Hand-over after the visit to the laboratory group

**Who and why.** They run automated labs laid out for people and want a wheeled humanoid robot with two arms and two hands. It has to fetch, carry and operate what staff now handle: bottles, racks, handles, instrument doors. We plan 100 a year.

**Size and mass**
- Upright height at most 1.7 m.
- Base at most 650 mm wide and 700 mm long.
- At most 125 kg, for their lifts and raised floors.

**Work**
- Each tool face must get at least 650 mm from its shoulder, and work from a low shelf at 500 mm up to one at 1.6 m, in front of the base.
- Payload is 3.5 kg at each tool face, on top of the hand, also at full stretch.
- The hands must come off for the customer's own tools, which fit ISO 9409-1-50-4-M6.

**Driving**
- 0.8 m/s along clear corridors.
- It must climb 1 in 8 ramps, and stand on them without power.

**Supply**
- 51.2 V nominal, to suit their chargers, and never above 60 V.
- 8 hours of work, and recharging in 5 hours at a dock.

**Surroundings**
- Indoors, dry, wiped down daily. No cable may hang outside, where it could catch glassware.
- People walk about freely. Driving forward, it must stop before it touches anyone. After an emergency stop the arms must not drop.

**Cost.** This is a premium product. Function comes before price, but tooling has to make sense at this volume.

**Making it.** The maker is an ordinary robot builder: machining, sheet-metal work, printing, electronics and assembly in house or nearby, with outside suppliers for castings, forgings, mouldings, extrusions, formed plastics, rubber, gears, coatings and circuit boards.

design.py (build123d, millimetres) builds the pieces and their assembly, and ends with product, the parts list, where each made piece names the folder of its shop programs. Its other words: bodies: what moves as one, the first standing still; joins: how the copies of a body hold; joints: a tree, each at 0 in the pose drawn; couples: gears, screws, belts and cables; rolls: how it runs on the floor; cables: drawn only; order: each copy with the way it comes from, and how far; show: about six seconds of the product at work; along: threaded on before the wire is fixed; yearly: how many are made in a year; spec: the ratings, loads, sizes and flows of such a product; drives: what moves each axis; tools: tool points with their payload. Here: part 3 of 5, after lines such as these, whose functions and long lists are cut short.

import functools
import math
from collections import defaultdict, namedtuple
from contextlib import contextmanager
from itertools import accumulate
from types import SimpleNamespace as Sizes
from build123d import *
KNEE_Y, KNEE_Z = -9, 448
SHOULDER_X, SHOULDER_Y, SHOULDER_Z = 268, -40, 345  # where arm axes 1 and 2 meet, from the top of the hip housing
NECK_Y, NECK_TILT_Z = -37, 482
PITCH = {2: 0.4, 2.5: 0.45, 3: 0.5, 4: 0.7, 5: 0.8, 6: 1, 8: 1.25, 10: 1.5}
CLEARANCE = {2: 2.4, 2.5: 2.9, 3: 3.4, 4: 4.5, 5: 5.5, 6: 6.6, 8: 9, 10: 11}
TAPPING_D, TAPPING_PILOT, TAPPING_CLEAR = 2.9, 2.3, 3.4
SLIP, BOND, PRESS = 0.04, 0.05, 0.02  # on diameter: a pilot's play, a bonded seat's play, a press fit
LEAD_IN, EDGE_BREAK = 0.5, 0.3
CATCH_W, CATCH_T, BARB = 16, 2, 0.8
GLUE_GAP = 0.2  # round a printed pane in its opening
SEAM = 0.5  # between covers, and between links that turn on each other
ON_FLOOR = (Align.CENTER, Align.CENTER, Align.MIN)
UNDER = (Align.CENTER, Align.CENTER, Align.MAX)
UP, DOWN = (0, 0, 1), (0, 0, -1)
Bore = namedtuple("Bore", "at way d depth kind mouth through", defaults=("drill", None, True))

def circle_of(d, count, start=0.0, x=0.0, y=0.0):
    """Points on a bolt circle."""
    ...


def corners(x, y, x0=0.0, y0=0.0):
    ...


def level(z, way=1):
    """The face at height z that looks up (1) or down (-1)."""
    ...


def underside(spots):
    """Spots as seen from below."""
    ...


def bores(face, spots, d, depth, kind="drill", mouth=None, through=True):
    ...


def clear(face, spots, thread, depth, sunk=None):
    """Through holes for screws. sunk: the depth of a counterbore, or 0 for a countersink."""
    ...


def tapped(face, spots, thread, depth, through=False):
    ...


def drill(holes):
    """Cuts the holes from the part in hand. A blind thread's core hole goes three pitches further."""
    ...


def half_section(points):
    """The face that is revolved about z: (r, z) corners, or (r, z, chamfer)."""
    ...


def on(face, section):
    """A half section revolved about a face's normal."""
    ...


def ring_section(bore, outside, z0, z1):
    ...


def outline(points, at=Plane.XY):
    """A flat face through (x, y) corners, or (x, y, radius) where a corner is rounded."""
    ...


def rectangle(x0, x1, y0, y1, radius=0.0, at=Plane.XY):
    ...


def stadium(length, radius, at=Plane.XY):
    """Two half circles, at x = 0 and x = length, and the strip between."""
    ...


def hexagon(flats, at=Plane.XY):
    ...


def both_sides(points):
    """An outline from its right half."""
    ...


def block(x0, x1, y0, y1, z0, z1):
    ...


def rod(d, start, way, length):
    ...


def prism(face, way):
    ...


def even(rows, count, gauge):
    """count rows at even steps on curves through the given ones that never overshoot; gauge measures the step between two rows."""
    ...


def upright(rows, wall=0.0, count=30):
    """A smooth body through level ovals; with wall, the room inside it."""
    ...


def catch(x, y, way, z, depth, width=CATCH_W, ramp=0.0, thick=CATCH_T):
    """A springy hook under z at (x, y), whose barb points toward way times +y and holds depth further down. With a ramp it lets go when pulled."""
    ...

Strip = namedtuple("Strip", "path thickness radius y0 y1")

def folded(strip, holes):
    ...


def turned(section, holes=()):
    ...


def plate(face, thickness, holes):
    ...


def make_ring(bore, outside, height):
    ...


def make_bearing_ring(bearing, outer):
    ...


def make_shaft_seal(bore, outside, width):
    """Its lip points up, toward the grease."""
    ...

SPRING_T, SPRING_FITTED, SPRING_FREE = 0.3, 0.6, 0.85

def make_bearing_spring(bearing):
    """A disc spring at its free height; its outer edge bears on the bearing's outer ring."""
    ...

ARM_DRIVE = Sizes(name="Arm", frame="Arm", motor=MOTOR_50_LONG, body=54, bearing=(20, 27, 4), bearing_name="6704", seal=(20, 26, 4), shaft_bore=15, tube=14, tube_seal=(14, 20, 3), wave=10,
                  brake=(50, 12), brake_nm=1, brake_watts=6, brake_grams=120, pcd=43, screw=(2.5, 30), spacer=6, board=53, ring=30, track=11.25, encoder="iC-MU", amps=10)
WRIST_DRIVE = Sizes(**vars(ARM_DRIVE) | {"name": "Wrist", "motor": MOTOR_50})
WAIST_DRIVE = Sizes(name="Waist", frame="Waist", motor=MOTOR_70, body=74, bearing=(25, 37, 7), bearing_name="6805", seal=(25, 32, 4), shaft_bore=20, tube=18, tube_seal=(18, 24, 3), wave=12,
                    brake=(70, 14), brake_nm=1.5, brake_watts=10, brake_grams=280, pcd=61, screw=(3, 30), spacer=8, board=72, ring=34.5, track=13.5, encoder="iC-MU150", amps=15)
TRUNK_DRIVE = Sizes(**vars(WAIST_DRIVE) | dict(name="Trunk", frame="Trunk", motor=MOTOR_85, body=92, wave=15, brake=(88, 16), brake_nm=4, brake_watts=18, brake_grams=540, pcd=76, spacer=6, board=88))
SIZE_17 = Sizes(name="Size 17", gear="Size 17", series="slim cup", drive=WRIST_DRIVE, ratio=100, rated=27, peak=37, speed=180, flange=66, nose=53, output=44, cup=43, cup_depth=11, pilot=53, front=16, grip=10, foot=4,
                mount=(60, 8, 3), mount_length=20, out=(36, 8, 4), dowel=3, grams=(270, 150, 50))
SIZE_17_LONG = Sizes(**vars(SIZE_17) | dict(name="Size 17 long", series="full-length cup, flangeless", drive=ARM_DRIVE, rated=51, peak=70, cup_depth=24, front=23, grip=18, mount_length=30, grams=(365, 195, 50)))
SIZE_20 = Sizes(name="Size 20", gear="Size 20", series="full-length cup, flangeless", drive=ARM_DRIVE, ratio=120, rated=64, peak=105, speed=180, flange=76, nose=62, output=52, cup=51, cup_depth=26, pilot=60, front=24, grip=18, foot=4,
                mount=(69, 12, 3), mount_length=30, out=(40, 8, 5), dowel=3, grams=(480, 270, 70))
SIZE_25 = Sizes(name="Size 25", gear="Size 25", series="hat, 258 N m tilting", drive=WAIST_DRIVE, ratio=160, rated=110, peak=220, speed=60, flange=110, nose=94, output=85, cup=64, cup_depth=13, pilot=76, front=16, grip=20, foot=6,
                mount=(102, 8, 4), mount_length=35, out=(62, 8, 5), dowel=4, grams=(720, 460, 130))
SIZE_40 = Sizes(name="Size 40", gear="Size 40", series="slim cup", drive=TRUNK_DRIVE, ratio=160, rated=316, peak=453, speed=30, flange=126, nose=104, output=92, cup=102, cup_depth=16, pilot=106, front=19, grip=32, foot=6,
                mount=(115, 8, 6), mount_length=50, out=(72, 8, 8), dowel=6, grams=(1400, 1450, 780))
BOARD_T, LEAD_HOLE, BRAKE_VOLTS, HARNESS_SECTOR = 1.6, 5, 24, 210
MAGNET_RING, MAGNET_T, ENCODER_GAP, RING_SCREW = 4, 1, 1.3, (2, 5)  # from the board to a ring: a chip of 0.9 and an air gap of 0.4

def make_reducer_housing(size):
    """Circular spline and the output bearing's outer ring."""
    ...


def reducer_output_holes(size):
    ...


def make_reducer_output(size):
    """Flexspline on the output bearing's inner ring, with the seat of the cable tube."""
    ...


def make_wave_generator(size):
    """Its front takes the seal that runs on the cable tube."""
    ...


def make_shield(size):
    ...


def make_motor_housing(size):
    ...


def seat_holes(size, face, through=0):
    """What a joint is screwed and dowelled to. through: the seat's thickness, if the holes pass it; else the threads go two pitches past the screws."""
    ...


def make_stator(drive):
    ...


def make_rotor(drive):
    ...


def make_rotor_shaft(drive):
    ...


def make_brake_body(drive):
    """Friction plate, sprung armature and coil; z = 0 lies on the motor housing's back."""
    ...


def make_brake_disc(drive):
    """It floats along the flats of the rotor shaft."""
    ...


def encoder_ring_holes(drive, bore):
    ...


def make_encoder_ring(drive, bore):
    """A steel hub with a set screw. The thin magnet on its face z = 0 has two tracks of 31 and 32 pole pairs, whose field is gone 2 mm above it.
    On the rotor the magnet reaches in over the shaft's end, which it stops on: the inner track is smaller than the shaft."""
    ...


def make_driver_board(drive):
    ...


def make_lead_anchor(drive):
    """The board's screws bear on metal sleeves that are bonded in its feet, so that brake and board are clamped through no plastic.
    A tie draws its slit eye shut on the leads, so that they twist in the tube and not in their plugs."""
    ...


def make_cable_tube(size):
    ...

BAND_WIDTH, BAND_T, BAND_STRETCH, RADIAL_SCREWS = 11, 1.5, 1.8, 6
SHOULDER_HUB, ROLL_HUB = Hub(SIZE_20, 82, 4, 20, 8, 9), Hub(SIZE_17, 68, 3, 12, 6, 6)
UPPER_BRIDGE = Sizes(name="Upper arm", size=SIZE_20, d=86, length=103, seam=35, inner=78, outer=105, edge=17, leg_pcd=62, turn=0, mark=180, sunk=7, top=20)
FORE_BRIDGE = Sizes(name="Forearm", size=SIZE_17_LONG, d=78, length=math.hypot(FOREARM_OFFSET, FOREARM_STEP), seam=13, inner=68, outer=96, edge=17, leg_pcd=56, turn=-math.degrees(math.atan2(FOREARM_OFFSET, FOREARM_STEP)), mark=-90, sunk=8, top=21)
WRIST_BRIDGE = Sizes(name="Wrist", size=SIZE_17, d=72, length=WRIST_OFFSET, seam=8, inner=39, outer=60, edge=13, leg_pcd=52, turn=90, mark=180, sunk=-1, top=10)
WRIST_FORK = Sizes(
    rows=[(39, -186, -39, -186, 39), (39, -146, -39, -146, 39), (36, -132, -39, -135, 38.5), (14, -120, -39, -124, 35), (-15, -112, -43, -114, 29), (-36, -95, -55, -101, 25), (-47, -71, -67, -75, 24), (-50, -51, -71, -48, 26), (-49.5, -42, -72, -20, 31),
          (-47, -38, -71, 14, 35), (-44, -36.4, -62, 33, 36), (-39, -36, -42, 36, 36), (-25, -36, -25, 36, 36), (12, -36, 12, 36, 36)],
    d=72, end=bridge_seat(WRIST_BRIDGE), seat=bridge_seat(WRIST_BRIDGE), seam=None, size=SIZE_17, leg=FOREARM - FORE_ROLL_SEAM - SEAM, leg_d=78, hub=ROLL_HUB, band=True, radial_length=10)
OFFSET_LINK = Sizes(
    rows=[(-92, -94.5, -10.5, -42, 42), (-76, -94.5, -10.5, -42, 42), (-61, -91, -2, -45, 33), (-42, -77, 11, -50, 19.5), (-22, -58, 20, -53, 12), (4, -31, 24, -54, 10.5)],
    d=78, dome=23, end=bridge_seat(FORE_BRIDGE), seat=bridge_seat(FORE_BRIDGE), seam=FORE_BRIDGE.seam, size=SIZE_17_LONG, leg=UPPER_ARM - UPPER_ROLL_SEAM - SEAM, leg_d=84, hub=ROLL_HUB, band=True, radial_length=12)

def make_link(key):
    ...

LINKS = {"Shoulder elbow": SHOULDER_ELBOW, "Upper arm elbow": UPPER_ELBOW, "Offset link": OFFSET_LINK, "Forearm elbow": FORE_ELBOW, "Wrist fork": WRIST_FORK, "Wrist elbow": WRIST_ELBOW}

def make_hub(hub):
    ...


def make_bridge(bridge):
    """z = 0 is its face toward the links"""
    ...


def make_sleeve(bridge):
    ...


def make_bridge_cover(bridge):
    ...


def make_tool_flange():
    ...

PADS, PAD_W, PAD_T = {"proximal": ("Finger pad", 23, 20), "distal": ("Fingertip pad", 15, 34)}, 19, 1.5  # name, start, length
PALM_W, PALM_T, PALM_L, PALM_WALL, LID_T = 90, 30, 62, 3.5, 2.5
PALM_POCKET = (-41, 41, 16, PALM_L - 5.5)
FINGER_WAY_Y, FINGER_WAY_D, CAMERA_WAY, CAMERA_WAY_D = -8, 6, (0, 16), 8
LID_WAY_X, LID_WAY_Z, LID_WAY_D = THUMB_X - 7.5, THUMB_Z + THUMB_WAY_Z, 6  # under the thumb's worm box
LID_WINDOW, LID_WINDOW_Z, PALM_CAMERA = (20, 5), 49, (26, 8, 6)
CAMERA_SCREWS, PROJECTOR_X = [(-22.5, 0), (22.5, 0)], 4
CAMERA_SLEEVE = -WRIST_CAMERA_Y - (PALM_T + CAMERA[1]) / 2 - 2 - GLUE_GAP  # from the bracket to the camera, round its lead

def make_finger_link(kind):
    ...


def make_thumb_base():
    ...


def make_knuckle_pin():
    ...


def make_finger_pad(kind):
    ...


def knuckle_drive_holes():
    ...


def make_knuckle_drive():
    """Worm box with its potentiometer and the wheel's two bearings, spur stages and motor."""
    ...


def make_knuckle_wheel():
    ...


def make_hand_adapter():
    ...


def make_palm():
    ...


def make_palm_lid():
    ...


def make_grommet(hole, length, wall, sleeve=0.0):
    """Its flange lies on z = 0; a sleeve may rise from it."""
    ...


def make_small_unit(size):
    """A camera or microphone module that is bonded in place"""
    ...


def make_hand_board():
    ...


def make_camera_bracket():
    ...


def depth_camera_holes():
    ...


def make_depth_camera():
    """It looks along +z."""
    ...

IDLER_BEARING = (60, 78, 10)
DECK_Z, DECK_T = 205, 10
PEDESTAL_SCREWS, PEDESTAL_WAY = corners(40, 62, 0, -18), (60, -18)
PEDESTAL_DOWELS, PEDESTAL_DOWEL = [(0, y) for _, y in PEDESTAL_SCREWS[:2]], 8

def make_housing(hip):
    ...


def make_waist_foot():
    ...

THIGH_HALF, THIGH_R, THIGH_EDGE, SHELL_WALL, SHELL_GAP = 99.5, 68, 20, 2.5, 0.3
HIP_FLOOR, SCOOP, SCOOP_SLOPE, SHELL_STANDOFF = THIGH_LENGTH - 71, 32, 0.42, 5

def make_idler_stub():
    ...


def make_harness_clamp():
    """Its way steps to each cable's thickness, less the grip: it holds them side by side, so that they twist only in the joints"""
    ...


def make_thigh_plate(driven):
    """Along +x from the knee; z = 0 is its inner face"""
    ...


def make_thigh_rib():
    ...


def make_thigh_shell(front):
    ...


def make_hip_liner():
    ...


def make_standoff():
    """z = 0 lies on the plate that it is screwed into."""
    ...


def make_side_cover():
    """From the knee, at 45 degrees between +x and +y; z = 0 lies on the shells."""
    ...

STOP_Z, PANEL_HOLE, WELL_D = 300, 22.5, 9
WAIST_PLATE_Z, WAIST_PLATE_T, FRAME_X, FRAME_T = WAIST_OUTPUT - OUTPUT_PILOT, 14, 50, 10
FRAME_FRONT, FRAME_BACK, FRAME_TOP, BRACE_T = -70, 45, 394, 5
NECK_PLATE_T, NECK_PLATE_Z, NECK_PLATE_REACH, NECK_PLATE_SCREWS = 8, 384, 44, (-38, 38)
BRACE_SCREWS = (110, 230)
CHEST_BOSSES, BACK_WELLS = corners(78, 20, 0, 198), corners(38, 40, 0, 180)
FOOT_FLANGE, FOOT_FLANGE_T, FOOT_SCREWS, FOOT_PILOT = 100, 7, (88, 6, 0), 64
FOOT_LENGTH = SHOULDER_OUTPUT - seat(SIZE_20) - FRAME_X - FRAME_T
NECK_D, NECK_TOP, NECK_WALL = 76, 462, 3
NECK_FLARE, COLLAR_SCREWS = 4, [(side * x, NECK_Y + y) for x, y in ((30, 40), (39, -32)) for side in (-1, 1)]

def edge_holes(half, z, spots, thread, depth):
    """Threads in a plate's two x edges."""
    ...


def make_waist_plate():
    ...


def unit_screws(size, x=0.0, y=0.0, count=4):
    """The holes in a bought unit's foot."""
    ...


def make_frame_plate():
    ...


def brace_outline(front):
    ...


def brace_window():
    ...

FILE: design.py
def brace_screw_spots():
    return [(side * (FRAME_X + FRAME_T / 2), z) for side in (-1, 1) for z in BRACE_SCREWS]


def brace_holes(front):
    top = level(BRACE_T)
    return clear(top, brace_screw_spots(), 5, BRACE_T) + (bores(top, CHEST_BOSSES, TAPPING_CLEAR + 0.6, BRACE_T) if front else tapped(top, BACK_WELLS, 4, BRACE_T, True))


def make_brace(front):
    with BuildPart() as piece:
        extrude(brace_outline(front), BRACE_T)
        extrude(brace_window(), BRACE_T, mode=Mode.SUBTRACT)
        drill(brace_holes(front))
    return piece.part


def arm_foot_section():
    """z = 0 lies on the frame plate; the first joint sits on its top"""
    bore, r = ARM_DRIVE.body / 2, SIZE_20.flange / 2
    return [(bore + 2, -3), (FOOT_PILOT / 2, -3, LEAD_IN), (FOOT_PILOT / 2, 0), (FOOT_FLANGE / 2, 0), (FOOT_FLANGE / 2, FOOT_FLANGE_T, LEAD_IN), (r, FOOT_FLANGE_T), (r, FOOT_LENGTH, LEAD_IN), (bore, FOOT_LENGTH, LEAD_IN), (bore, 3), (bore + 2, 1)]


def arm_foot_holes():
    return clear(level(FOOT_FLANGE_T), circle_of(*FOOT_SCREWS), 5, FOOT_FLANGE_T) + seat_holes(SIZE_20, level(FOOT_LENGTH))


def make_arm_foot():
    return turned(arm_foot_section(), arm_foot_holes())


# ================================================================ neck and head
# A smart servo's horn turns about z
SERVO_L, SERVO_W, SERVO_H, SERVO_NOSE = 58.5, 33.5, 44, 13.75
HORN_D, HORN_T, HORN_SCREWS = 26, 2.8, (20, 4, 45)
SERVO_SCREWS = [(x, y) for x in (27, 40) for y in (-12, 12)]
NECK_TILT_Y, NECK_WAY = -77, 26
NECK_FLOOR, NECK_FLOOR_T = NECK_PLATE_Z + NECK_PLATE_T + 0.5, 7.8
HEAD_ROWS = [(427, 39, -116, -30, 2.4), (431, 49, -128, -18, 2.5), (442, 58, -139, -7, 2.5), (465, 71, -149, 10, 2.5), (489, 81, -155, 20, 2.5), (512, 86, -158, 25, 2.5), (535, 88, -158, 27, 2.45),
             (559, 85, -153, 23, 2.4), (583, 75, -141, 10, 2.3), (596, 63, -128, -4, 2.2), (606, 48, -113, -19, 2.1), (613, 29, -95, -37, 2), (616, 12, -78, -54, 2)]
EAR_X, EAR_Z, EAR_LEAN, LIGHT_T = 68, 520, 8, 4.5  # the plane of the light strips
EAR_OPENING, EAR_LEDGE, EAR_RIM, EAR_CATCH_W = (-44, 44, -52, 44), 2, 1, 26
LIGHT_RIM = 1  # the land on a light guide's inner edge, which would run out to a feather at the jaw
VISOR = [(-67, 544, 5), (-59, 483, 24), (0, 477, 300), (59, 483, 24), (67, 544, 5), (30, 540, 300), (4, 539.5, 2), (0, 537, 1), (-4, 539.5, 2), (-30, 540, 300)]
CAMERA_Z, CAMERA_BACK, CAMERA_WINDOW, CAMERA_PANE, CAMERA_SPACER = 511, -113, (104, 42), 2.7, 8
BAFFLES = {"Camera baffle": (11, 17, 10), "Lidar baffle": (15, 26, 8)}  # foam rings that the panes squeeze: no light passes from sender to receiver behind them
WEB_T, WEB_HALF, MICROPHONES = 3.5, 13, (34, 14, 5)


def servo_holes():
    return [hole for way in (-1, 1) for hole in tapped(level(way * SERVO_H / 2, way), SERVO_SCREWS, 2.5, 6)]


def make_servo_case():
    with BuildPart() as case:
        extrude(rectangle(-SERVO_NOSE, SERVO_L - SERVO_NOSE, -SERVO_W / 2, SERVO_W / 2, 3), SERVO_H / 2, both=True)
        Hole(5.1)
        drill(servo_holes())
    return case.part


def servo_horn_holes():
    return [hole for way in (-1, 1) for hole in tapped(level(way * (SERVO_H / 2 + HORN_T), way), circle_of(*HORN_SCREWS), 2.5, HORN_T - 0.2, True)]


def make_servo_horn():
    """Output horn, shaft and idler horn."""
    near, far = SERVO_H / 2 + 0.2, SERVO_H / 2 + HORN_T
    half = [(5, near), (HORN_D / 2, near), (HORN_D / 2, far), (0, far)]
    return turned([(r, -z) for r, z in reversed(half)] + half, servo_horn_holes())


def neck_plate_outline():
    return rectangle(-FRAME_X, FRAME_X, SHOULDER_Y - NECK_PLATE_REACH, SHOULDER_Y + NECK_PLATE_REACH + 8)


def neck_plate_holes():
    top = level(NECK_PLATE_T)
    holes = clear(top, [(y, NECK_Y + x) for x, y in SERVO_SCREWS], 2.5, NECK_PLATE_T, 0) + bores(top, COLLAR_SCREWS, TAPPING_CLEAR, NECK_PLATE_T) + bores(top, [(0, NECK_Y)], HORN_D + 4, NECK_PLATE_T)
    return holes + bores(top, [(0, NECK_Y - NECK_WAY)], 10, NECK_PLATE_T) + edge_holes(FRAME_X, NECK_PLATE_T / 2, [SHOULDER_Y + y for y in NECK_PLATE_SCREWS], 4, 8)


def make_neck_plate():
    return plate(neck_plate_outline(), NECK_PLATE_T, neck_plate_holes())


def tilt_face(x):
    """Beside the tilt servo, looking away from it; its own x points to the back."""
    return Plane((x, NECK_TILT_Y, NECK_TILT_Z), (0, 1, 0), (math.copysign(1, x), 0, 0))


def make_neck():
    r, horn, cheek = NECK_D / 2, NECK_PLATE_Z + HORN_T, SERVO_H / 2
    with BuildPart() as neck:
        tube = [(0, horn), (HORN_D / 2, horn), (HORN_D / 2, NECK_FLOOR), (r + NECK_FLARE, NECK_FLOOR), (r + NECK_FLARE, 410), (r, 420, 40), (r, NECK_TOP), (r - NECK_WALL, NECK_TOP), (r - NECK_WALL, NECK_FLOOR + NECK_FLOOR_T), (0, NECK_FLOOR + NECK_FLOOR_T)]
        revolve(outline(tube, Plane.XZ.offset(-NECK_Y)), Axis((0, NECK_Y, 0), UP))
        for side in (-1, 1):  # cheeks for the tilt servo
            near, far = NECK_TILT_Y + SERVO_SCREWS[0][0] - 4, NECK_TILT_Y + SERVO_SCREWS[-1][0] + 5
            extrude(outline([(side * x, z) for x, z in ((cheek, 448), (r - 2.2, 432), (r - 2.2, NECK_TOP - 2), (cheek + 4, NECK_TOP + 2), (cheek + 4, NECK_TILT_Z + 17), (cheek, NECK_TILT_Z + 17))], Plane.XZ.offset(-near)), far - near, dir=(0, 1, 0))
            drill(clear(tilt_face(side * (cheek + 4)), SERVO_SCREWS, 2.5, 4))
        add(on(Plane((0, NECK_Y, 0)), ring_section(NECK_D, NECK_D + 20, 430, NECK_TOP + 5)), mode=Mode.SUBTRACT)
        floor = Plane((0, NECK_Y, NECK_FLOOR + NECK_FLOOR_T))
        drill(clear(floor, circle_of(*HORN_SCREWS), 2.5, NECK_FLOOR + NECK_FLOOR_T - horn))
        slot = Plane((0, NECK_Y, 0)).location * Rot(0, 0, 170) * ring_section(2 * NECK_WAY - 12, 2 * NECK_WAY + 12, NECK_FLOOR, NECK_FLOOR + NECK_FLOOR_T)
        revolve(slot, Axis((0, NECK_Y, 0), UP), 200, mode=Mode.SUBTRACT)  # the cables pass through the whole pan
    return neck.part


def ear(side, out=0.0):
    """The plane of a light strip, looking out; its own x points to the back on the left side."""
    lean = math.radians(EAR_LEAN)
    return Plane((side * EAR_X, -67, EAR_Z), (0, side, 0), (side * math.cos(lean), 0, -math.sin(lean))).offset(out)


@functools.cache
def head_body(wall=0.0):
    return upright(HEAD_ROWS, wall, 34)


def visor_prism(grow):
    return prism(outline([(x + grow * (x > 0) - grow * (x < 0), z + math.copysign(grow, z - 512), r) for x, z, r in VISOR], Plane.XZ.offset(100)), (0, -80, 0))


def window_outline(grow=0.0):
    length, height = CAMERA_WINDOW
    return stadium(length - height, height / 2 + grow, Plane(((height - length) / 2, -100, CAMERA_Z), (1, 0, 0), (0, -1, 0)))


def window_prism(grow):
    return prism(window_outline(grow), (0, -80, 0))


def make_head_shell():
    web = SERVO_H / 2 + HORN_T
    with BuildPart() as room:
        add(head_body(SHELL_WALL))
        for side in (-1, 1):  # webs down to the tilt servo's horns
            split(bisect_by=ear(side, -LIGHT_T / 2 - SHELL_WALL), keep=Keep.BOTTOM)
            low = NECK_TILT_Z - WEB_HALF
            extrude(outline([(NECK_TILT_Y - WEB_HALF, low, WEB_HALF), (NECK_TILT_Y + WEB_HALF, low, WEB_HALF), (NECK_TILT_Y + WEB_HALF, 630), (CAMERA_BACK, 630), (CAMERA_BACK, CAMERA_Z - 9), (NECK_TILT_Y - WEB_HALF, CAMERA_Z - 14)], Plane.YZ.offset(side * web)),
                    WEB_T, dir=(side, 0, 0), mode=Mode.SUBTRACT)
        add(block(-web - WEB_T, web + WEB_T, CAMERA_BACK, CAMERA_BACK + 4, CAMERA_Z - 9, CAMERA_Z + 9), mode=Mode.SUBTRACT)
    with BuildPart() as shell:
        add(head_body())
        for side in (-1, 1):
            split(bisect_by=ear(side, -LIGHT_T / 2), keep=Keep.BOTTOM)
        add(room.part, mode=Mode.SUBTRACT)
        add(visor_prism(GLUE_GAP) & block(-90, 90, -190, CAMERA_BACK - 0.5, 400, 600), mode=Mode.SUBTRACT)
        extrude(rectangle(-41, 41, -130, 17, 40, Plane.XY.offset(420)), NECK_TOP + 12 - 420, mode=Mode.SUBTRACT)  # room for the neck as the head nods
        for side in (-1, 1):
            extrude(rectangle(*EAR_OPENING, 30, ear(side)), -LIGHT_T - SHELL_WALL, mode=Mode.SUBTRACT)
            drill(clear(tilt_face(side * (web + WEB_T)), circle_of(*HORN_SCREWS), 2.5, WEB_T))
        drill([Bore(Vector(x, 40, CAMERA_Z), Vector(0, -1, 0), CLEARANCE[3], 40 - CAMERA_BACK, mouth=(7, 36 - CAMERA_BACK)) for x, _ in CAMERA_SCREWS])
    return shell.part


def make_visor():
    with BuildPart() as visor:
        add(head_body() & visor_prism(0))
        add([head_body(SHELL_WALL), window_prism(GLUE_GAP)], mode=Mode.SUBTRACT)
        split(bisect_by=Plane.XZ.offset(0.6 - CAMERA_BACK))
    return visor.part


def make_camera_window():
    """Of even thickness, so that it does not act as a lens."""
    inside = (head_body(SHELL_WALL) & window_prism(3)).faces().sort_by(Axis.Y)[0]
    with BuildPart() as window:
        thicken(inside, CAMERA_PANE)
        add(window_prism(0), mode=Mode.INTERSECT)
    return window.part


def make_light_guide(side):
    """A ring whose rim glows, notched for the ear cap's catches."""
    x0, x1, y0, y1 = EAR_OPENING
    with BuildPart() as guide:
        add(head_body())
        split(bisect_by=ear(side, LIGHT_RIM - LIGHT_T / 2))
        extrude(guide.faces().filter_by(GeomType.PLANE), LIGHT_RIM)
        split(bisect_by=ear(side, LIGHT_T / 2), keep=Keep.BOTTOM)
        extrude(rectangle(x0 + 5, x1 - 5, y0 + 5, y1 - 5, 26, ear(side)), LIGHT_T, both=True, mode=Mode.SUBTRACT)
        extrude(rectangle(-EAR_CATCH_W / 2 - 1.5, EAR_CATCH_W / 2 + 1.5, y0 + EAR_LEDGE, y1 - EAR_LEDGE, 1, ear(side)), LIGHT_T, both=True, mode=Mode.SUBTRACT)
    return guide.part


def make_ear_cap(side):
    reach = 20
    with BuildPart() as cap:
        add(head_body())
        split(bisect_by=ear(side, LIGHT_T / 2 + EAR_RIM))
        extrude(cap.faces().filter_by(GeomType.PLANE), EAR_RIM)
        add(head_body(SHELL_WALL), mode=Mode.SUBTRACT)
        for y, way in zip(EAR_OPENING[2:], (-1, 1)):
            add((ear(side) * catch(0, y - way * (EAR_LEDGE + 0.1), way, reach, reach + LIGHT_T / 2 - 0.05, EAR_CATCH_W, BARB)) & head_body(SHELL_WALL / 2))
    return cap.part


def make_light_strip():
    """A ring of side-firing LEDs, in the light guide's opening"""
    x0, x1, y0, y1 = EAR_OPENING
    with BuildPart() as strip:
        extrude(rectangle(x0 + 5.05, x1 - 5.05, y0 + 5.05, y1 - 5.05, 26), LIGHT_T / 2, both=True)
        extrude(rectangle(x0 + 7, x1 - 7, y0 + 7, y1 - 7, 24), LIGHT_T, both=True, mode=Mode.SUBTRACT)
    return strip.part


def make_stop_button():
    """For a 22 mm panel hole; the panel's face is z = 0"""
    return turned([(0, -40), (10, -40, 1), (10, -14), (11, -13), (11, 0), (15, 0), (15, 12), (20, 14), (20, 21, 3), (0, 24)])


def make_panel_nut():
    with BuildPart() as nut:
        extrude(hexagon(27), 4)
        Hole(11)
    return nut.part


# ================================================================ base
# The cover's plan at its skirt and at its neck, right halves, point for point
SKIRT_PLAN = [(0, -311), (70, -309), (140, -303), (200, -292), (246, -276), (268, -252), (275, -214), (274, -172), (260, -110), (238, -18), (214, 74), (188, 164), (161, 230), (122, 270), (66, 286), (0, 289)]
NECK_PLAN = [(0, -102), (15, -102), (30, -101.5), (44, -101.5), (54.5, -100.5), (61.5, -96), (64, -88), (64, -76), (64, -52), (64, -20), (64, 12), (64, 38), (63.5, 53), (56.5, 63), (36, 64.5), (0, 64.5)]
# z, and how far the cover has drawn in toward its neck at the front and at the rear, which lies lower.
COVER_ROWS = [(37, 0, 0), (196, 0.026, 0.045), (214, 0.03, 0.06), (232, 0.04, 0.12), (246, 0.075, 0.23), (258, 0.14, 0.38), (270, 0.24, 0.55), (284, 0.42, 0.76), (297, 0.61, 0.9), (308, 0.76, 0.96), (319, 0.88, 0.98), (332, 0.96, 0.99), (346, 1, 1)]
FRONT_Y, REAR_Y = -240, 120
SKIRT_Z, COVER_TOP, BASE_WALL = COVER_ROWS[0][0], COVER_ROWS[-1][0], 3  # the cover ends in a seam round the pedestal
LIDAR_Z, LIDAR_WINDOW, LIDAR = 170, (70, 37), (62, 34, 30)
PANE_GROOVES = (13, 1.5, 0.6)  # from the middle, width, depth
SONAR_Z, SONAR_D = 112, 31
PANEL_PARTS = {"Main switch": (-54, 185), "Service socket": (54, 185), "Release button": (-100, 185)}  # on the rear wall
CHARGE_CONTACTS = [(-54, 140), (54, 140)]
PANEL_SAG, CORNER_SAG = 0.3, 1.2  # of the curved wall under a nut
BUMPER_H, BUMPER_T, BUMPER_END_Y = 16, 6, -270
COVER_SEAM_Y = -80  # the halves draw off to the front and to the rear

CHASSIS_Z, CHASSIS_T = 110, 8
CHASSIS_TOP = CHASSIS_Z + CHASSIS_T
WHEEL_D, WHEEL_W, WHEEL_X, WHEEL_Y, TYRE_EDGE = 170, 46, 219, -168, 12
HUB_FLANGE, HUB_PILOT, HUB_SCREWS = 11, 16, (34, 4, 45)  # from the motor's mounting face to its tyre
BRACKET_T, BRACKET_HALF, BRACKET_R, BRACKET_BOLTS, BRACKET_DOWELS = 22, 56, 30, (-46, -22, 22, 46), (-34, 34)
BRACKET_X = WHEEL_X - WHEEL_W / 2 - HUB_FLANGE - BRACKET_T / 2
WHEEL_WAY_X, WHEEL_WAY_D = 123, 14
CASTOR_D, CASTOR_W, CASTOR_BLADE, CASTOR_TRAIL, CASTOR_SCREWS = 76, 48, 8, 16, corners(23, 23)
CASTOR_X, CASTOR_Y = 85, 216  # as far aft as they can swivel within the skirt
# The flat battery lies far aft, against the arms' reach. With the rear cover, the rear lidar and two straps off, it slides out of its tray to the rear.
BATTERY, BATTERY_Y, BATTERY_VOLTS, BATTERY_PLUG = (300, 290, 76), 70, 51.2, (-24, 125)
TRAY_T, TRAY_SIDE, TRAY_SCREWS = 3, 20, corners(120, 110, 0, BATTERY_Y)
BATTERY_Z, STRAPS, STRAP_W, BATTERY_PAD, PAD_SQUEEZE = CHASSIS_TOP + TRAY_T, {-1: 120, 1: 65}, 30, (14, 3), 1
POSTS = [(x * side, y) for x, y in ((143, -128), (169, 84)) for side in (-1, 1)]
POST_D, DECK_WAYS, DECK_WAY_D, BUMPER_WAY = 25, {"front": (88, -112), "rear": (88, 142)}, 36, (19, 45)
REAR_EDGE_WAY, CHASSIS_WAY = (-200, 45), (-190, 38)  # for the rear edge's lead, through the cover and through the chassis
FRONT_FEET, FRONT_FOOT_GAP = [(side * 60, -275) for side in (-1, 1)], 18  # they catch a tip; at a ramp's foot the floor rises 14 under them
# In plan. The front half hooks over the chassis, and its stays are screwed to the deck; the rear half is screwed on from outside.
COVER_BLOCKS, STAY_SCREW, STAY_T = {-1: [(105, -304)], 1: [(242, -45), (185, 130)]}, (170, -62), 16
POWER_BOARD, POWER_BOARD_Y, STANDOFF = (130, 72), 116, 8
POWER_SOCKETS = {"battery": (-24, -8), "contactors": (-2, -8), "wheel feed": (13, -7), "dock": (-52, 22), "computers": (-38, 22), "main switch": (-24, 22), "wheels": (8, 22), "trunk": (22, 22), "right arm": (36, 22), "left arm": (50, 22),
                 "24 V": (-46, -29), "release button": (-35, -29), "safety controller": (-24, -29), "wheel brakes": (-10.5, -29), "brake resistor": (48, -16)}

# Bought electronics, on the deck or the chassis
Unit = namedtuple("Unit", "what grams size spots on_deck screws")
UNITS = {
    "Real-time computer": Unit("x86 real-time computer 19 V 35 W, with CAN ports", 1100, (160, 66, 70), [(0, -205)], False, 4),
    "Computer converter": Unit("DC converter 48 V to 24 V 4 A, 19 V 6 A and 12 V 2 A", 260, (70, 56, 36), [(-126, -226)], False, 2),
    "Wheel driver": Unit("two-axis servo driver 48 V, 2 x 15 A, with 24 V logic, brake outputs on a supply of their own, safe torque off and safely limited speed", 420, (100, 56, 34), [(0, -130)], False, 4),
    "Contactor": Unit("DC contactor 60 V 80 A, 24 V coil, with precharge and mirror contact", 350, (60, 46, 52), [(108, -52), (108, 8)], True, 2),
    "Safety controller": Unit("two-channel safety controller 24 V 3 W, with test pulses, ten inputs, delayed outputs and contactor monitoring", 300, (72, 100, 38), [(-112, -20)], True, 4),
    "Attitude sensor": Unit("inertial attitude sensor 12 V 0.5 W", 30, (40, 30, 14), [(-100, 100)], True, 2),
    "Brake resistor": Unit("brake resistor 10 ohm 100 W", 120, (36, 60, 20), [(135, 100)], True, 2),
}


def unit_holes(on_deck):
    return [spot for unit in UNITS.values() if unit.on_deck == on_deck for at in unit.spots for spot in unit_screws(unit.size, *at, unit.screws)]


def whole_plan(half):
    return [*half, *((-x, y) for x, y in reversed(half[1:-1]))]


def cover_plan(front, rear):
    plan = []
    for skirt, neck in zip(whole_plan(SKIRT_PLAN), whole_plan(NECK_PLAN)):
        t = min(max((skirt[1] - FRONT_Y) / (REAR_Y - FRONT_Y), 0), 1)
        share = front + (rear - front) * t * t * (3 - 2 * t)
        plan.append(Vector(skirt) * (1 - share) + Vector(neck) * share)
    return plan


def plan_curve(points, z):
    """Spaced as the skirt and the neck are, between them."""
    middle = cover_plan(0.6, 0.6)
    steps = [0.0, *accumulate((b - a).length ** 0.75 for a, b in zip(middle, middle[1:] + middle[:1]))]
    return Wire([Edge.make_spline([Vector(p.X, p.Y, z) for p in points], periodic=True, parameters=steps)])


def plan_inward(points):
    return [Vector(-(b - a).Y, (b - a).X).normalized() for a, b in zip(points[-1:] + points[:-1], points[1:] + points[:1])]


@functools.cache
def base_body(wall=0.0):
    """The cover's outside, or with wall its inside, running past both ends."""
    rows = [(SKIRT_Z - 12, *skirt_shares(SKIRT_Z - 12)), *COVER_ROWS[1:], (COVER_TOP + 8, 1.008, 1.006)]
    rows = even(rows, 46, lambda a, b: math.hypot(b[0] - a[0], 110 * (b[1] - a[1] + b[2] - a[2])))
    sections = []
    for k, (z, *shares) in enumerate(rows):
        (z0, *below), (z1, *above) = rows[max(k - 1, 0)], rows[min(k + 1, len(rows) - 1)]
        plan = cover_plan(*shares)
        slopes = [(b - a).dot(way) / (z1 - z0) for a, b, way in zip(cover_plan(*below), cover_plan(*above), plan_inward(plan))]
        sections.append(plan_curve([p + way * (wall * math.hypot(1, slope)) for p, way, slope in zip(plan, plan_inward(plan), slopes)], z))
    return Solid.make_loft(sections)


def skirt_shares(z):
    return [share * (z - SKIRT_Z) / (COVER_ROWS[1][0] - SKIRT_Z) for share in COVER_ROWS[1][1:]]


@functools.cache
def skirt_face(x, z, way):
    """On the cover's front (-1) or rear (1) wall, looking out."""
    point, normal = max(base_body().find_intersection_points(Axis((x, 0, z), (0, way, 0))), key=lambda hit: way * hit[0].Y)
    normal = (normal if x else Vector(0, 1, 0)) * math.copysign(1, way * normal.Y if x else way)
    return Plane(point, Vector(UP).cross(normal), normal)


def lidar_opening(way, grow=0.0):
    width, height = LIDAR_WINDOW
    return rectangle(-width / 2 - grow, width / 2 + grow, -height / 2 - grow, height / 2 + grow, 5, skirt_face(0, LIDAR_Z, way))


def cover_screw_faces():
    """On the outside of the rear half, over its blocks"""
    return [Plane(place.from_local_coords((BASE_WALL + 0.25, 0, COVER_BLOCK_H / 2)), UP, place.x_dir) for place in cover_blocks(1)]


def base_cover_holes(way):
    """The ultrasonic sensor's comes first."""
    holes = bores(skirt_face(0, SONAR_Z, way).offset(3), [(0, 0)], SONAR_D, 10)
    if way < 0:
        return holes + bores(skirt_face(*BUMPER_WAY, way).offset(3), [(0, 0)], 4, 10)
    holes += [hole for face in cover_screw_faces() for hole in clear(face.offset(1), [(0, 0)], 4, BASE_WALL + 3)] + bores(skirt_face(*REAR_EDGE_WAY, way).offset(3), [(0, 0)], 4, 10)
    return holes + [hole for x, z in [*PANEL_PARTS.values(), *CHARGE_CONTACTS] for hole in bores(skirt_face(x, z, way).offset(4), [(0, 0)], PANEL_HOLE, 12)]


def make_base_cover(way):
    with BuildPart() as cover:
        add(base_body() & block(-400, 400, *sorted((COVER_SEAM_Y + way * SHELL_GAP, way * 400)), SKIRT_Z, COVER_TOP))
        add(base_body(BASE_WALL), mode=Mode.SUBTRACT)
        extrude(lidar_opening(way), 10, both=True, mode=Mode.SUBTRACT)
        drill(base_cover_holes(way))
    return cover.part


def lidar_window_outline():
    width, height = LIDAR_WINDOW
    return rectangle(GLUE_GAP - width / 2, width / 2 - GLUE_GAP, GLUE_GAP - height / 2, height / 2 - GLUE_GAP, 5)


def make_lidar_window():
    """Two grooves part it into three panes; z = 0 is its face."""
    x, width, depth = PANE_GROOVES
    with BuildPart() as window:
        extrude(lidar_window_outline(), -BASE_WALL)
        extrude([rectangle(side * x - width / 2, side * x + width / 2, -LIDAR_WINDOW[1], LIDAR_WINDOW[1]) for side in (-1, 1)], -depth, mode=Mode.SUBTRACT)
    return window.part


def make_sonar():
    r = SONAR_D / 2 - 0.1
    return turned([(0, -22), (r, -22, 1), (r, 0, 0.6), (r - 1.5, 0), (r - 1.5, -0.8), (r - 2.3, -0.8), (r - 2.3, 0), (0, 0)])


def make_panel_part(head):
    """A switch, socket or contact for a 22 mm panel hole"""
    return turned([(0, -26), (10, -26, 1), (10, -14), (11, -13), (11, 0), (14, 0), (14, head, 1), (0, head)])


@functools.cache
def skirt_band():
    """The bumper's section, all round the skirt."""
    plan = cover_plan(0, 0)
    rim = plan_curve([p - way * BUMPER_T for p, way in zip(plan, plan_inward(plan))], SKIRT_Z)
    with BuildPart() as band:
        extrude(Face(rim), BUMPER_H, dir=UP)
        chamfer(band.edges().filter_by(GeomType.BSPLINE), 3)
        extrude(Face(plan_curve([p - way * 0.15 for p, way in zip(plan, plan_inward(plan))], SKIRT_Z)), BUMPER_H, dir=UP, mode=Mode.SUBTRACT)
    return band.part


def make_bumper():
    with BuildPart() as bumper:
        add(skirt_band())
        split(bisect_by=Plane.XZ.offset(-BUMPER_END_Y))
    return bumper.part


def make_side_edge(side):
    """It carries the bumper on along the front cover's side."""
    with BuildPart() as edge:
        add(skirt_band())
        add(block(*sorted((0, side * 400)), BUMPER_END_Y + SEAM, COVER_SEAM_Y - SEAM, SKIRT_Z - 1, SKIRT_Z + BUMPER_H + 1), mode=Mode.INTERSECT)
    return edge.part


def make_rear_edge():
    """Round the rear cover, from seam to seam."""
    with BuildPart() as edge:
        add(skirt_band())
        split(bisect_by=Plane.XZ.offset(-COVER_SEAM_Y - SEAM), keep=Keep.BOTTOM)
    return edge.part


def chassis_outline():
    """Notched for the ultrasonic sensors and the drive wheels."""
    bay_x, bay_y = BRACKET_X + BRACKET_T / 2 + 4, WHEEL_Y + WHEEL_D / 2 + 6
    return outline(both_sides([(22, -274, 5), (22, -298, 3), (bay_x, -286, 10), (bay_x, bay_y, 12), (240, bay_y, 5), (196, 91, 200), (154, 236, 60), (95, 269, 60), (22, 276, 3), (22, 252, 5)]))


def bracket_spots(side, places):
    return [(side * BRACKET_X, WHEEL_Y + y) for y in places]


@functools.cache
def cover_block_place(x, y):
    """On the chassis, against the inside of the cover; its x points out."""
    aim = Vector(x, y)
    point, normal = max(base_body(BASE_WALL).find_intersection_points(Axis((0, 0, CHASSIS_TOP + 15), aim)), key=lambda hit: hit[0].dot(aim))
    out = Vector(normal.X, normal.Y).normalized() * math.copysign(1, normal.dot(aim))
    return Plane(Vector(point.X, point.Y, CHASSIS_TOP) - out * 0.15, out, UP)


def cover_blocks(way):
    return [cover_block_place(side * x, y) for x, y in COVER_BLOCKS[way] for side in (-1, 1)]


COVER_BLOCK_REACH, COVER_BLOCK_W, COVER_BLOCK_H, COVER_BLOCK_BOW = 30, 28, 30, 300
COVER_BLOCK_FOOT, COVER_BLOCK_SCREWS, INSERT = 8, [(-23, -8), (-23, 8)], (5, 8)
LIDAR_BRACKET_SCREWS = [(-12, -18), (-12, 18)]
STRAP_TOP, STRAP_SCREWS = BATTERY[2] + TRAY_T + BATTERY_PAD[1] - PAD_SQUEEZE, [(13, -8), (13, 8)]


def lidar_place(way):
    """At the foot of its bracket; x points out."""
    return Plane((0, skirt_face(0, LIDAR_Z, way).origin.Y - way * (LIDAR[2] + 9), CHASSIS_TOP), (0, way, 0), UP)


def flat(plane, spots):
    return [tuple(plane.from_local_coords((*p, 0)))[:2] for p in spots]


def strap_places(way):
    """On the chassis, at the battery's front (-1) or rear (1) end; x points away from it."""
    return [Plane((side * STRAPS[way], BATTERY_Y + way * (BATTERY[1] / 2 + 0.3), CHASSIS_TOP), (0, way, 0), UP) for side in (-1, 1)]


def chassis_holes():
    top = level(CHASSIS_T)
    feet = [(lidar_place(way), LIDAR_BRACKET_SCREWS) for way in (-1, 1)] + [(place, STRAP_SCREWS) for way in (-1, 1) for place in strap_places(way)] + [(place, COVER_BLOCK_SCREWS) for place in cover_blocks(1)]
    holes = tapped(top, unit_holes(False) + [spot for place, spots in feet for spot in flat(place, spots)], 4, CHASSIS_T, True) + tapped(top, TRAY_SCREWS, 3, CHASSIS_T, True)
    holes += tapped(top, [(side * CASTOR_X + x, CASTOR_Y + y) for side in (-1, 1) for x, y in CASTOR_SCREWS], 6, CHASSIS_T, True) + clear(top, POSTS + FRONT_FEET, 8, CHASSIS_T) + bores(top, [CHASSIS_WAY], WHEEL_WAY_D, CHASSIS_T)
    for side in (-1, 1):
        holes += clear(top, bracket_spots(side, BRACKET_BOLTS), 8, CHASSIS_T) + bores(top, bracket_spots(side, BRACKET_DOWELS), 6, CHASSIS_T, "ream") + bores(top, [(side * WHEEL_WAY_X, WHEEL_Y)], WHEEL_WAY_D, CHASSIS_T)
    return holes


def make_chassis():
    return plate(chassis_outline(), CHASSIS_T, chassis_holes())


def bowed_block(section, holes=()):
    """Its face at x = 0 follows the cover."""
    with BuildPart() as piece:
        revolve(outline(section, Plane.XZ), Axis((-COVER_BLOCK_BOW, 0, 0), UP))
        Box(4 * COVER_BLOCK_REACH, COVER_BLOCK_W, 80, mode=Mode.INTERSECT)
        if holes:
            drill(holes)
    return piece.part


def make_cover_block():
    """It stands on the chassis, and takes a screw of the rear cover in an insert"""
    section = [(-COVER_BLOCK_REACH, 0), (0.55, 0), (-0.55, COVER_BLOCK_H), (-12, COVER_BLOCK_H), (-17, COVER_BLOCK_FOOT), (-COVER_BLOCK_REACH, COVER_BLOCK_FOOT)]
    return bowed_block(section, clear(level(COVER_BLOCK_FOOT), COVER_BLOCK_SCREWS, 4, COVER_BLOCK_FOOT) + [Bore(Vector(0.3, 0, COVER_BLOCK_H / 2), Vector(-1, 0, 0), INSERT[0], INSERT[1] + 3)])


def make_insert():
    return turned([(2, 0), (INSERT[0] / 2, 0), (INSERT[0] / 2, -INSERT[1]), (2, -INSERT[1])])


def make_nose_block():
    """Bonded in the front cover, it forks the chassis's edge"""
    under = -CHASSIS_T - 0.3
    return bowed_block([(-COVER_BLOCK_REACH, 0, 2), (-5, 0), (-5, under), (-COVER_BLOCK_REACH, under, 2), (-COVER_BLOCK_REACH, under - 6), (0.6, under - 6), (-0.3, COVER_BLOCK_H), (-5, COVER_BLOCK_H), (-COVER_BLOCK_REACH, 8)])


def make_cover_stay(side):
    """Bonded in the front cover, it reaches back past the seam, where a driver gets at its screw"""
    (x, y), seam = STAY_SCREW, COVER_SEAM_Y - 6
    plan = [(x - 10, y + 10, 9), (x - 10, y - 12, 9), (225, seam - 26), (280, seam - 40), (280, seam), (228, seam), (x + 10, y + 10, 9)]
    with BuildPart() as stay:
        extrude(outline([(side * u, *rest) for u, *rest in plan], level(DECK_Z + DECK_T)), STAY_T, dir=UP)
        add(base_body(BASE_WALL).moved(Pos(-0.15 * side, 0)), mode=Mode.INTERSECT)
        drill(clear(level(DECK_Z + DECK_T + STAY_T), [(side * x, y)], 4, STAY_T))
    return stay.part


TRAY = Strip([(side * (BATTERY[0] / 2 + 4), CHASSIS_TOP + z) for side, z in ((-1, TRAY_SIDE), (-1, TRAY_T / 2), (1, TRAY_T / 2), (1, TRAY_SIDE))], TRAY_T, 2.5, BATTERY_Y - BATTERY[1] / 2 + 5, BATTERY_Y + BATTERY[1] / 2 - 10)
STRAP = Strip([(20, 1), (1, 1), (1, STRAP_TOP + 1), (-BATTERY_PAD[0] - 5, STRAP_TOP + 1)], 2, 2, -STRAP_W / 2, STRAP_W / 2)
LIDAR_BRACKET = Strip([(-20, 1), (-1, 1), (-1, LIDAR_Z - CHASSIS_TOP + 14)], 2, 2, -28, 28)
LIDAR_SCREWS = [(-20, 0), (20, 0)]


def tray_holes():
    return clear(level(BATTERY_Z), TRAY_SCREWS, 3, TRAY_T, 0)


def strap_holes():
    return clear(level(2), STRAP_SCREWS, 4, 2)


def lidar_bracket_face():
    return Plane((-2, 0, LIDAR_Z - CHASSIS_TOP), (0, 1, 0), (-1, 0, 0))


def lidar_bracket_holes():
    return clear(level(2), LIDAR_BRACKET_SCREWS, 4, 2) + clear(lidar_bracket_face(), LIDAR_SCREWS, 3, 2)


def make_tray():
    return folded(TRAY, tray_holes())


def make_strap():
    return folded(STRAP, strap_holes())


def make_battery_pad():
    with BuildPart() as pad:
        Box(BATTERY_PAD[0], STRAP_W, BATTERY_PAD[1], align=UNDER)
    return pad.part


def make_lidar_bracket():
    return folded(LIDAR_BRACKET, lidar_bracket_holes())


def lidar_holes():
    return tapped(level(0, -1), LIDAR_SCREWS, 3, 6)


def make_lidar():
    with BuildPart() as lidar:
        extrude(rectangle(-LIDAR[0] / 2, LIDAR[0] / 2, -LIDAR[1] / 2, LIDAR[1] / 2, 4), LIDAR[2])
        drill(lidar_holes() + bores(level(LIDAR[2]), [(-20, 0), (0, 0), (20, 0)], 14, 1))
    return lidar.part


def make_battery():
    with BuildPart() as battery:  # 16 iron-phosphate cells with their management board
        Box(*BATTERY, align=ON_FLOOR)
        fillet(battery.edges().filter_by(Axis.Z), 8)
        extrude(rectangle(-14, 14, -8, 8, 3, Plane((*BATTERY_PLUG, BATTERY[2]))), 6)  # its socket
    return battery.part


def make_unit(size, count, fins=True):
    """A bought electronic unit on a foot with screw holes."""
    length, width, height = size
    with BuildPart() as unit:
        extrude(rectangle(-length / 2, length / 2, -width / 2, width / 2, 3), 3)
        extrude(rectangle(10 - length / 2, length / 2 - 10, -width / 2, width / 2) if length >= width else rectangle(-length / 2, length / 2, 10 - width / 2, width / 2 - 10), height)
        if fins:
            with Locations((0, 0, height)):
                with GridLocations(10, 1, int((length - 20) // 10), 1):
                    Box(5, width, 5, align=UNDER, mode=Mode.SUBTRACT)
        drill(clear(level(3), unit_screws(size, count=count), 4, 3))
    return unit.part


def deck_outline():
    return outline(both_sides([(182, -145, 20), (182, 100, 40), (160, 168, 20)]))


def power_board_screws():
    return corners(POWER_BOARD[0] / 2 - 5, POWER_BOARD[1] / 2 - 5)


def under_knee(spots):
    return [(x, KNEE_Y + y) for x, y in spots]


def deck_ways():
    return [(side * x, y) for x, y in DECK_WAYS.values() for side in (-1, 1)]


def deck_holes():
    top = level(DECK_T)
    holes = clear(top, POSTS, 8, DECK_T) + clear(level(0, -1), underside(under_knee(PEDESTAL_SCREWS)), 10, DECK_T, 0) + bores(top, under_knee(PEDESTAL_DOWELS), PEDESTAL_DOWEL, DECK_T, "ream")
    holes += bores(top, under_knee([(0, PEDESTAL_WAY[1])]), PEDESTAL_WAY[0], DECK_T) + bores(top, deck_ways(), DECK_WAY_D, DECK_T)
    holes += tapped(top, unit_holes(True) + [(side * STAY_SCREW[0], STAY_SCREW[1]) for side in (-1, 1)], 4, DECK_T, True)
    return holes + tapped(top, [(x, POWER_BOARD_Y + y) for x, y in power_board_screws()], 3, DECK_T, True)


def make_deck():
    return plate(deck_outline(), DECK_T, deck_holes())


def make_power_board():
    length, width = POWER_BOARD
    return plate(rectangle(-length / 2, length / 2, -width / 2, width / 2, 3), BOARD_T, bores(level(BOARD_T), power_board_screws(), 3.2, BOARD_T))


def post_section():
    return [(0, 0), (POST_D / 2, 0, LEAD_IN), (POST_D / 2, DECK_Z - CHASSIS_TOP, LEAD_IN), (0, DECK_Z - CHASSIS_TOP)]


def post_holes():
    return tapped(level(0, -1), [(0, 0)], 8, 20) + tapped(level(DECK_Z - CHASSIS_TOP), [(0, 0)], 8, 20)


def make_post():
    return turned(post_section(), post_holes())


def make_front_foot():
    """z = 0 lies under the chassis, and z runs down."""
    length = CHASSIS_Z - FRONT_FOOT_GAP
    return turned([(0, 0), (POST_D / 2, 0, LEAD_IN), (POST_D / 2, length, 4), (0, length)], tapped(level(0, -1), [(0, 0)], 8, 20))

# The wheel bracket lies flat about the axle; its y points up, to the chassis.
BRACKET_TOP = CHASSIS_Z - WHEEL_D / 2


def wheel_bracket_outline():
    return outline(both_sides([(BRACKET_R, -BRACKET_R, BRACKET_R), (BRACKET_HALF, 0, 12), (BRACKET_HALF, BRACKET_TOP)]))


def wheel_bracket_holes():
    face, top = level(BRACKET_T / 2), Plane((0, BRACKET_TOP, 0), (1, 0, 0), (0, 1, 0))
    holes = bores(face, [(0, 0)], HUB_PILOT, BRACKET_T, "ream") + clear(face, circle_of(*HUB_SCREWS), 5, BRACKET_T)
    return holes + tapped(top, [(x, 0) for x in BRACKET_BOLTS], 8, 14) + bores(top, [(x, 0) for x in BRACKET_DOWELS], 6, 8, "ream", through=False)


def make_wheel_bracket():
    with BuildPart() as bracket:
        extrude(wheel_bracket_outline(), BRACKET_T / 2, both=True)
        drill(wheel_bracket_holes())
    return bracket.part


def hub_stator_holes():
    return tapped(level(0, -1), circle_of(*HUB_SCREWS), 5, 10)


def make_hub_stator():
    """z = 0 is its mounting face."""
    pilot, end = (HUB_PILOT - SLIP) / 2, HUB_FLANGE + WHEEL_W - 9
    return turned([(4, -12), (pilot, -12, LEAD_IN), (pilot, 0), (23, 0), (23, 10), (58, 10), (58, end), (4, end)], hub_stator_holes())


def make_hub_wheel():
    r, near, far = WHEEL_D / 2, HUB_FLANGE, HUB_FLANGE + WHEEL_W
    with BuildPart() as wheel:
        revolve(outline([(23.2, 8.5), (r - 22, 8.5), (r - 20, near), (r, near, TYRE_EDGE), (r, far, TYRE_EDGE), (0, far), (0, far - 8.7), (58.5, far - 8.7), (58.5, 9.7), (23.2, 9.7)], Plane.XZ), Axis.Z)
    return wheel.part


def make_castor_plate():
    with BuildPart() as mount:
        extrude(rectangle(-30, 30, -30, 30, 6), -4)
        Cylinder(17, 12, align=UNDER)
        drill(clear(level(0), CASTOR_SCREWS, 6, 4) + [Bore(Vector(0, 0, -12), Vector(UP), 12.1, 10)])
    return mount.part


def make_castor_fork():
    """The blade between the twin wheels; z = 0 is the chassis."""
    axle = CASTOR_D / 2 - CHASSIS_Z
    with BuildPart() as fork:
        revolve(half_section([(0, -2.1), (6, -2.1), (6, -12.1), (17, -12.1), (17, -22), (0, -22)]), Axis.Z)
        extrude(outline([(-15, -20), (CASTOR_TRAIL - 22, axle - 16, 14), (CASTOR_TRAIL + 22, axle - 16, 14), (CASTOR_TRAIL + 22, axle + 22, 14), (15, -20)], Plane.XZ), CASTOR_BLADE / 2, both=True)
        add(rod(10.1, (CASTOR_TRAIL, -10, axle), (0, 1, 0), 20), mode=Mode.SUBTRACT)
    return fork.part


def make_castor_wheel():
    r, gap = CASTOR_D / 2, CASTOR_BLADE / 2 + 0.3
    half = [(5, gap), (r, gap, 1.5), (r, CASTOR_W / 2, 12), (0, CASTOR_W / 2)]
    with BuildPart() as wheel:
        revolve(outline([(x, -z, *rest) for x, z, *rest in reversed(half)] + half, Plane.XZ), Axis.Z)
    return wheel.part


# ================================================================ list of pieces
PIECES, MAKERS = {}, {}
BAR, SHEET, CAST, STEEL, NYLON = "aluminium 6061-T6", "aluminium 5052-H32", "aluminium A356", "mild steel S235", "PA12"
WHITE, BLACK, BRIGHT = "#e9e9ee paint", "#141416 paint", "aluminium"
DRIVES, REDUCERS = (ARM_DRIVE, WAIST_DRIVE, TRUNK_DRIVE), (SIZE_17, SIZE_17_LONG, SIZE_20, SIZE_25, SIZE_40)
BRIDGES, HUBS = (UPPER_BRIDGE, FORE_BRIDGE, WRIST_BRIDGE), {"Shoulder hub": SHOULDER_HUB, "Roll hub": ROLL_HUB}
SIDES, END_NAMES = {"right": -1, "left": 1}, {-1: "front", 1: "rear"}


def made(name, material, finish, make, *sizes):
    PIECES[name] = {"folder": name.lower().replace(" ", "_"), "material": material, "finish": finish}
    MAKERS[name] = functools.partial(make, *sizes)


def bought(name, what, finish, grams, make, *sizes, holes=(), threads=()):
    threads = [*threads, *({"male": False, "d": h.d, "pitch": PITCH[h.d], "from": list(h.at), "to": list(h.at + h.way * h.depth)} for h in holes if h.kind == "tap")]
    PIECES[name] = {key: value for key, value in {"bought": what, "finish": finish, "grams": grams, "threads": threads}.items() if value}
    MAKERS[name] = functools.partial(make, *sizes)


def panel_thread(male, z0, z1):
    return [{"male": male, "d": 22, "pitch": 1, "from": [0, 0, z0], "to": [0, 0, z1]}]


for size in REDUCERS:
    unit = f"strain wave reducer unit, {size.gear.lower()}, {size.series}, {size.ratio}:1, with crossed roller output bearing and lip seal"
    bought(f"{size.name} reducer housing", unit, "steel", size.grams[0], make_reducer_housing, size)
    bought(f"{size.name} reducer output", unit, "steel", size.grams[1], make_reducer_output, size, holes=reducer_output_holes(size))
    bought(f"{size.name} wave generator", unit, "steel", size.grams[2], make_wave_generator, size)
    made(f"{size.gear} shield", BAR, BRIGHT, make_shield, size)
    made(f"{size.name} motor housing", BAR, BRIGHT, make_motor_housing, size)
    made(f"{size.name} cable tube", "stainless steel 304", "steel", make_cable_tube, size)
for drive in (*DRIVES, WRIST_DRIVE):
    bought(f"{drive.name} stator", f"frameless motor {drive.motor.name}", "copper", drive.motor.grams[0], make_stator, drive)
    bought(f"{drive.name} rotor", f"frameless motor {drive.motor.name}", "blackened steel", drive.motor.grams[1], make_rotor, drive)
    made(f"{drive.name} rotor shaft", "steel C45", "blackened steel", make_rotor_shaft, drive)
for drive in DRIVES:
    brake = f"spring-applied brake, {drive.brake[0]} mm, {drive.brake_nm} N m, {BRAKE_VOLTS} V {drive.brake_watts} W"
    bought(f"{drive.frame} brake", brake, "zinc steel", round(0.92 * drive.brake_grams), make_brake_body, drive)
    bought(f"{drive.frame} brake disc", brake, "blackened steel", round(0.08 * drive.brake_grams), make_brake_disc, drive)
    made(f"{drive.frame} driver board", "FR4", "green", make_driver_board, drive)
for drive in (ARM_DRIVE, WAIST_DRIVE):
    thin = drive is ARM_DRIVE
    for ring in ("inner", "outer"):
        bought(f"Bearing {drive.bearing_name} {ring} ring", "shielded thin ball bearing 6704, 20 x 27 x 4" if thin else f"BEARING {drive.bearing_name}", "steel" * thin, 3 * thin, make_bearing_ring, drive.bearing, ring == "outer")
    bought(f"Bearing spring {drive.bearing[1]}", f"disc spring for ball bearing {drive.bearing_name}, {SPRING_T} thick, free height {SPRING_FREE}", "blackened steel", 0.5 if thin else 1.2, make_bearing_spring, drive.bearing)
    PIECES[f"Bearing spring {drive.bearing[1]}"].update(material="spring steel", flexible=True)
    for seal in (drive.seal, drive.tube_seal):
        bought(f"Shaft seal {seal[0]}", "rotary shaft seal {} x {} x {}, FKM".format(*seal), "black rubber", round(seal[0] / 12), make_shaft_seal, *seal)
        PIECES[f"Shaft seal {seal[0]}"]["material"] = "rubber FKM"
    for bore in (drive.bearing[0], drive.tube):
        inside = bore + BOND * (bore == drive.tube)
        bought(f"Encoder ring {bore}", f"nonius magnet ring for {drive.encoder} on a steel hub, {bore} x {drive.ring} x {MAGNET_RING}", "blackened steel", round((drive.ring**2 - bore**2) / 45), make_encoder_ring, drive, inside, holes=encoder_ring_holes(drive, inside))
made("Lead anchor", NYLON, "white plastic", make_lead_anchor, ARM_DRIVE)
for ring, grams in (("inner", 40), ("outer", 62)):
    bought(f"Idler bearing {ring} ring", "sealed thin ball bearing 6812, 60 x 78 x 10", "steel", grams, make_bearing_ring, IDLER_BEARING, ring == "outer")

for name in LINKS:
    made(name, CAST, WHITE, make_link, name)
for name, hub in HUBS.items():
    made(name, BAR, BRIGHT, make_hub, hub)
for bridge in BRIDGES:
    made(f"{bridge.name} bridge", BAR, WHITE, make_bridge, bridge)
    made(f"{bridge.name} sleeve", BAR, WHITE, make_sleeve, bridge)
    made(f"{bridge.name} cover", NYLON, WHITE, make_bridge_cover, bridge)
for d in (OFFSET_LINK.leg_d, WRIST_FORK.leg_d):
    bought(f"Seam band {d}", f"silicone seam band {d} x {BAND_WIDTH} x {BAND_T}", "#e9e9ee plastic", 4, make_ring, d - 2 * BAND_T - BAND_STRETCH, d, BAND_WIDTH)
    PIECES[f"Seam band {d}"]["material"] = "silicone"
made("Tool flange", BAR, BRIGHT, make_tool_flange)
made("Arm foot", BAR, BRIGHT, make_arm_foot)

KNUCKLE_DRIVE = "worm gear motor 24 V 0.2 A, 3 W coreless, 900:1, 0.8 N m, two-start worm, steel wheel on ball bearings, with potentiometer and flat flexing lead"
DEPTH_CAMERA = "colour and depth camera 90 x 25 x 25, USB 5 V 0.7 A"
made("Hand adapter", BAR, BRIGHT, make_hand_adapter)
made("Palm", BAR, BRIGHT, make_palm)
made("Palm lid", SHEET, BRIGHT, make_palm_lid)
made("Hand board", "FR4", "green", make_hand_board)
made("Proximal link", BAR, BRIGHT, make_finger_link, "proximal")
made("Distal link", BAR, BRIGHT, make_finger_link, "distal")
made("Thumb mount", BAR, BRIGHT, make_finger_link, "mount")
made("Thumb base", BAR, BRIGHT, make_thumb_base)
made("Knuckle pin", "stainless steel 304", "steel", make_knuckle_pin)
for kind, (name, *_) in PADS.items():
    made(name, "rubber NBR", "black rubber", make_finger_pad, kind)
made("Camera bracket", SHEET, BRIGHT, make_camera_bracket)
bought("Knuckle drive", KNUCKLE_DRIVE, "steel", 24, make_knuckle_drive, holes=knuckle_drive_holes())
bought("Knuckle worm wheel", KNUCKLE_DRIVE, "steel", 8, make_knuckle_wheel)
for name, hole, length in (("Finger grommet", FINGER_WAY_D, PALM_L - PALM_POCKET[3]), ("Thumb grommet", LID_WAY_D, LID_T)):
    bought(name, f"rubber cable grommet for a {hole} mm hole", "black rubber", 0.1, make_grommet, hole, length, 0.55)
bought("Camera grommet", f"rubber cable grommet for a {CAMERA_WAY_D} mm hole, with a sleeve of 14 mm", "black rubber", 0.3, make_grommet, CAMERA_WAY_D, PALM_WALL + 2, 0.55, CAMERA_SLEEVE)
bought("Depth camera", DEPTH_CAMERA, "black plastic", 72, make_depth_camera, holes=depth_camera_holes())
bought("Palm camera", "colour and depth camera module, USB 5 V 0.3 A", "black plastic", 4, make_small_unit, PALM_CAMERA)

made("Pedestal", CAST, WHITE, make_housing, False)
made("Hip housing", CAST, BRIGHT, make_housing, True)
made("Waist foot", BAR, BRIGHT, make_waist_foot)
made("Idler stub", BAR, BRIGHT, make_idler_stub)
made("Driven thigh plate", BAR, BRIGHT, make_thigh_plate, True)
made("Idler thigh plate", BAR, BRIGHT, make_thigh_plate, False)
made("Thigh rib", BAR, BRIGHT, make_thigh_rib)
made("Front thigh shell", "ABS", WHITE, make_thigh_shell, True)
made("Rear thigh shell", "ABS", WHITE, make_thigh_shell, False)
made("Hip liner", NYLON, WHITE, make_hip_liner)
bought("Standoff", f"hexagon standoff M3 x {SHELL_STANDOFF}, male and female", "brass", 1, make_standoff, holes=tapped(level(SHELL_STANDOFF), [(0, 0)], 3, SHELL_STANDOFF - 0.5),
       threads=[{"male": True, "d": 3, "pitch": PITCH[3], "from": [0, 0, 0], "to": [0, 0, -6]}])
made("Harness clamp", NYLON, "white plastic", make_harness_clamp)
made("Thigh side cover", NYLON, WHITE, make_side_cover)

NECK_SERVO = "smart servo 24 V 2.4 A, 3 N m, with absolute encoder"
made("Waist plate", BAR, BRIGHT, make_waist_plate)
made("Frame plate", BAR, BRIGHT, make_frame_plate)
made("Front brace", SHEET, BRIGHT, make_brace, True)
made("Rear brace", SHEET, BRIGHT, make_brace, False)
made("Neck plate", BAR, BRIGHT, make_neck_plate)
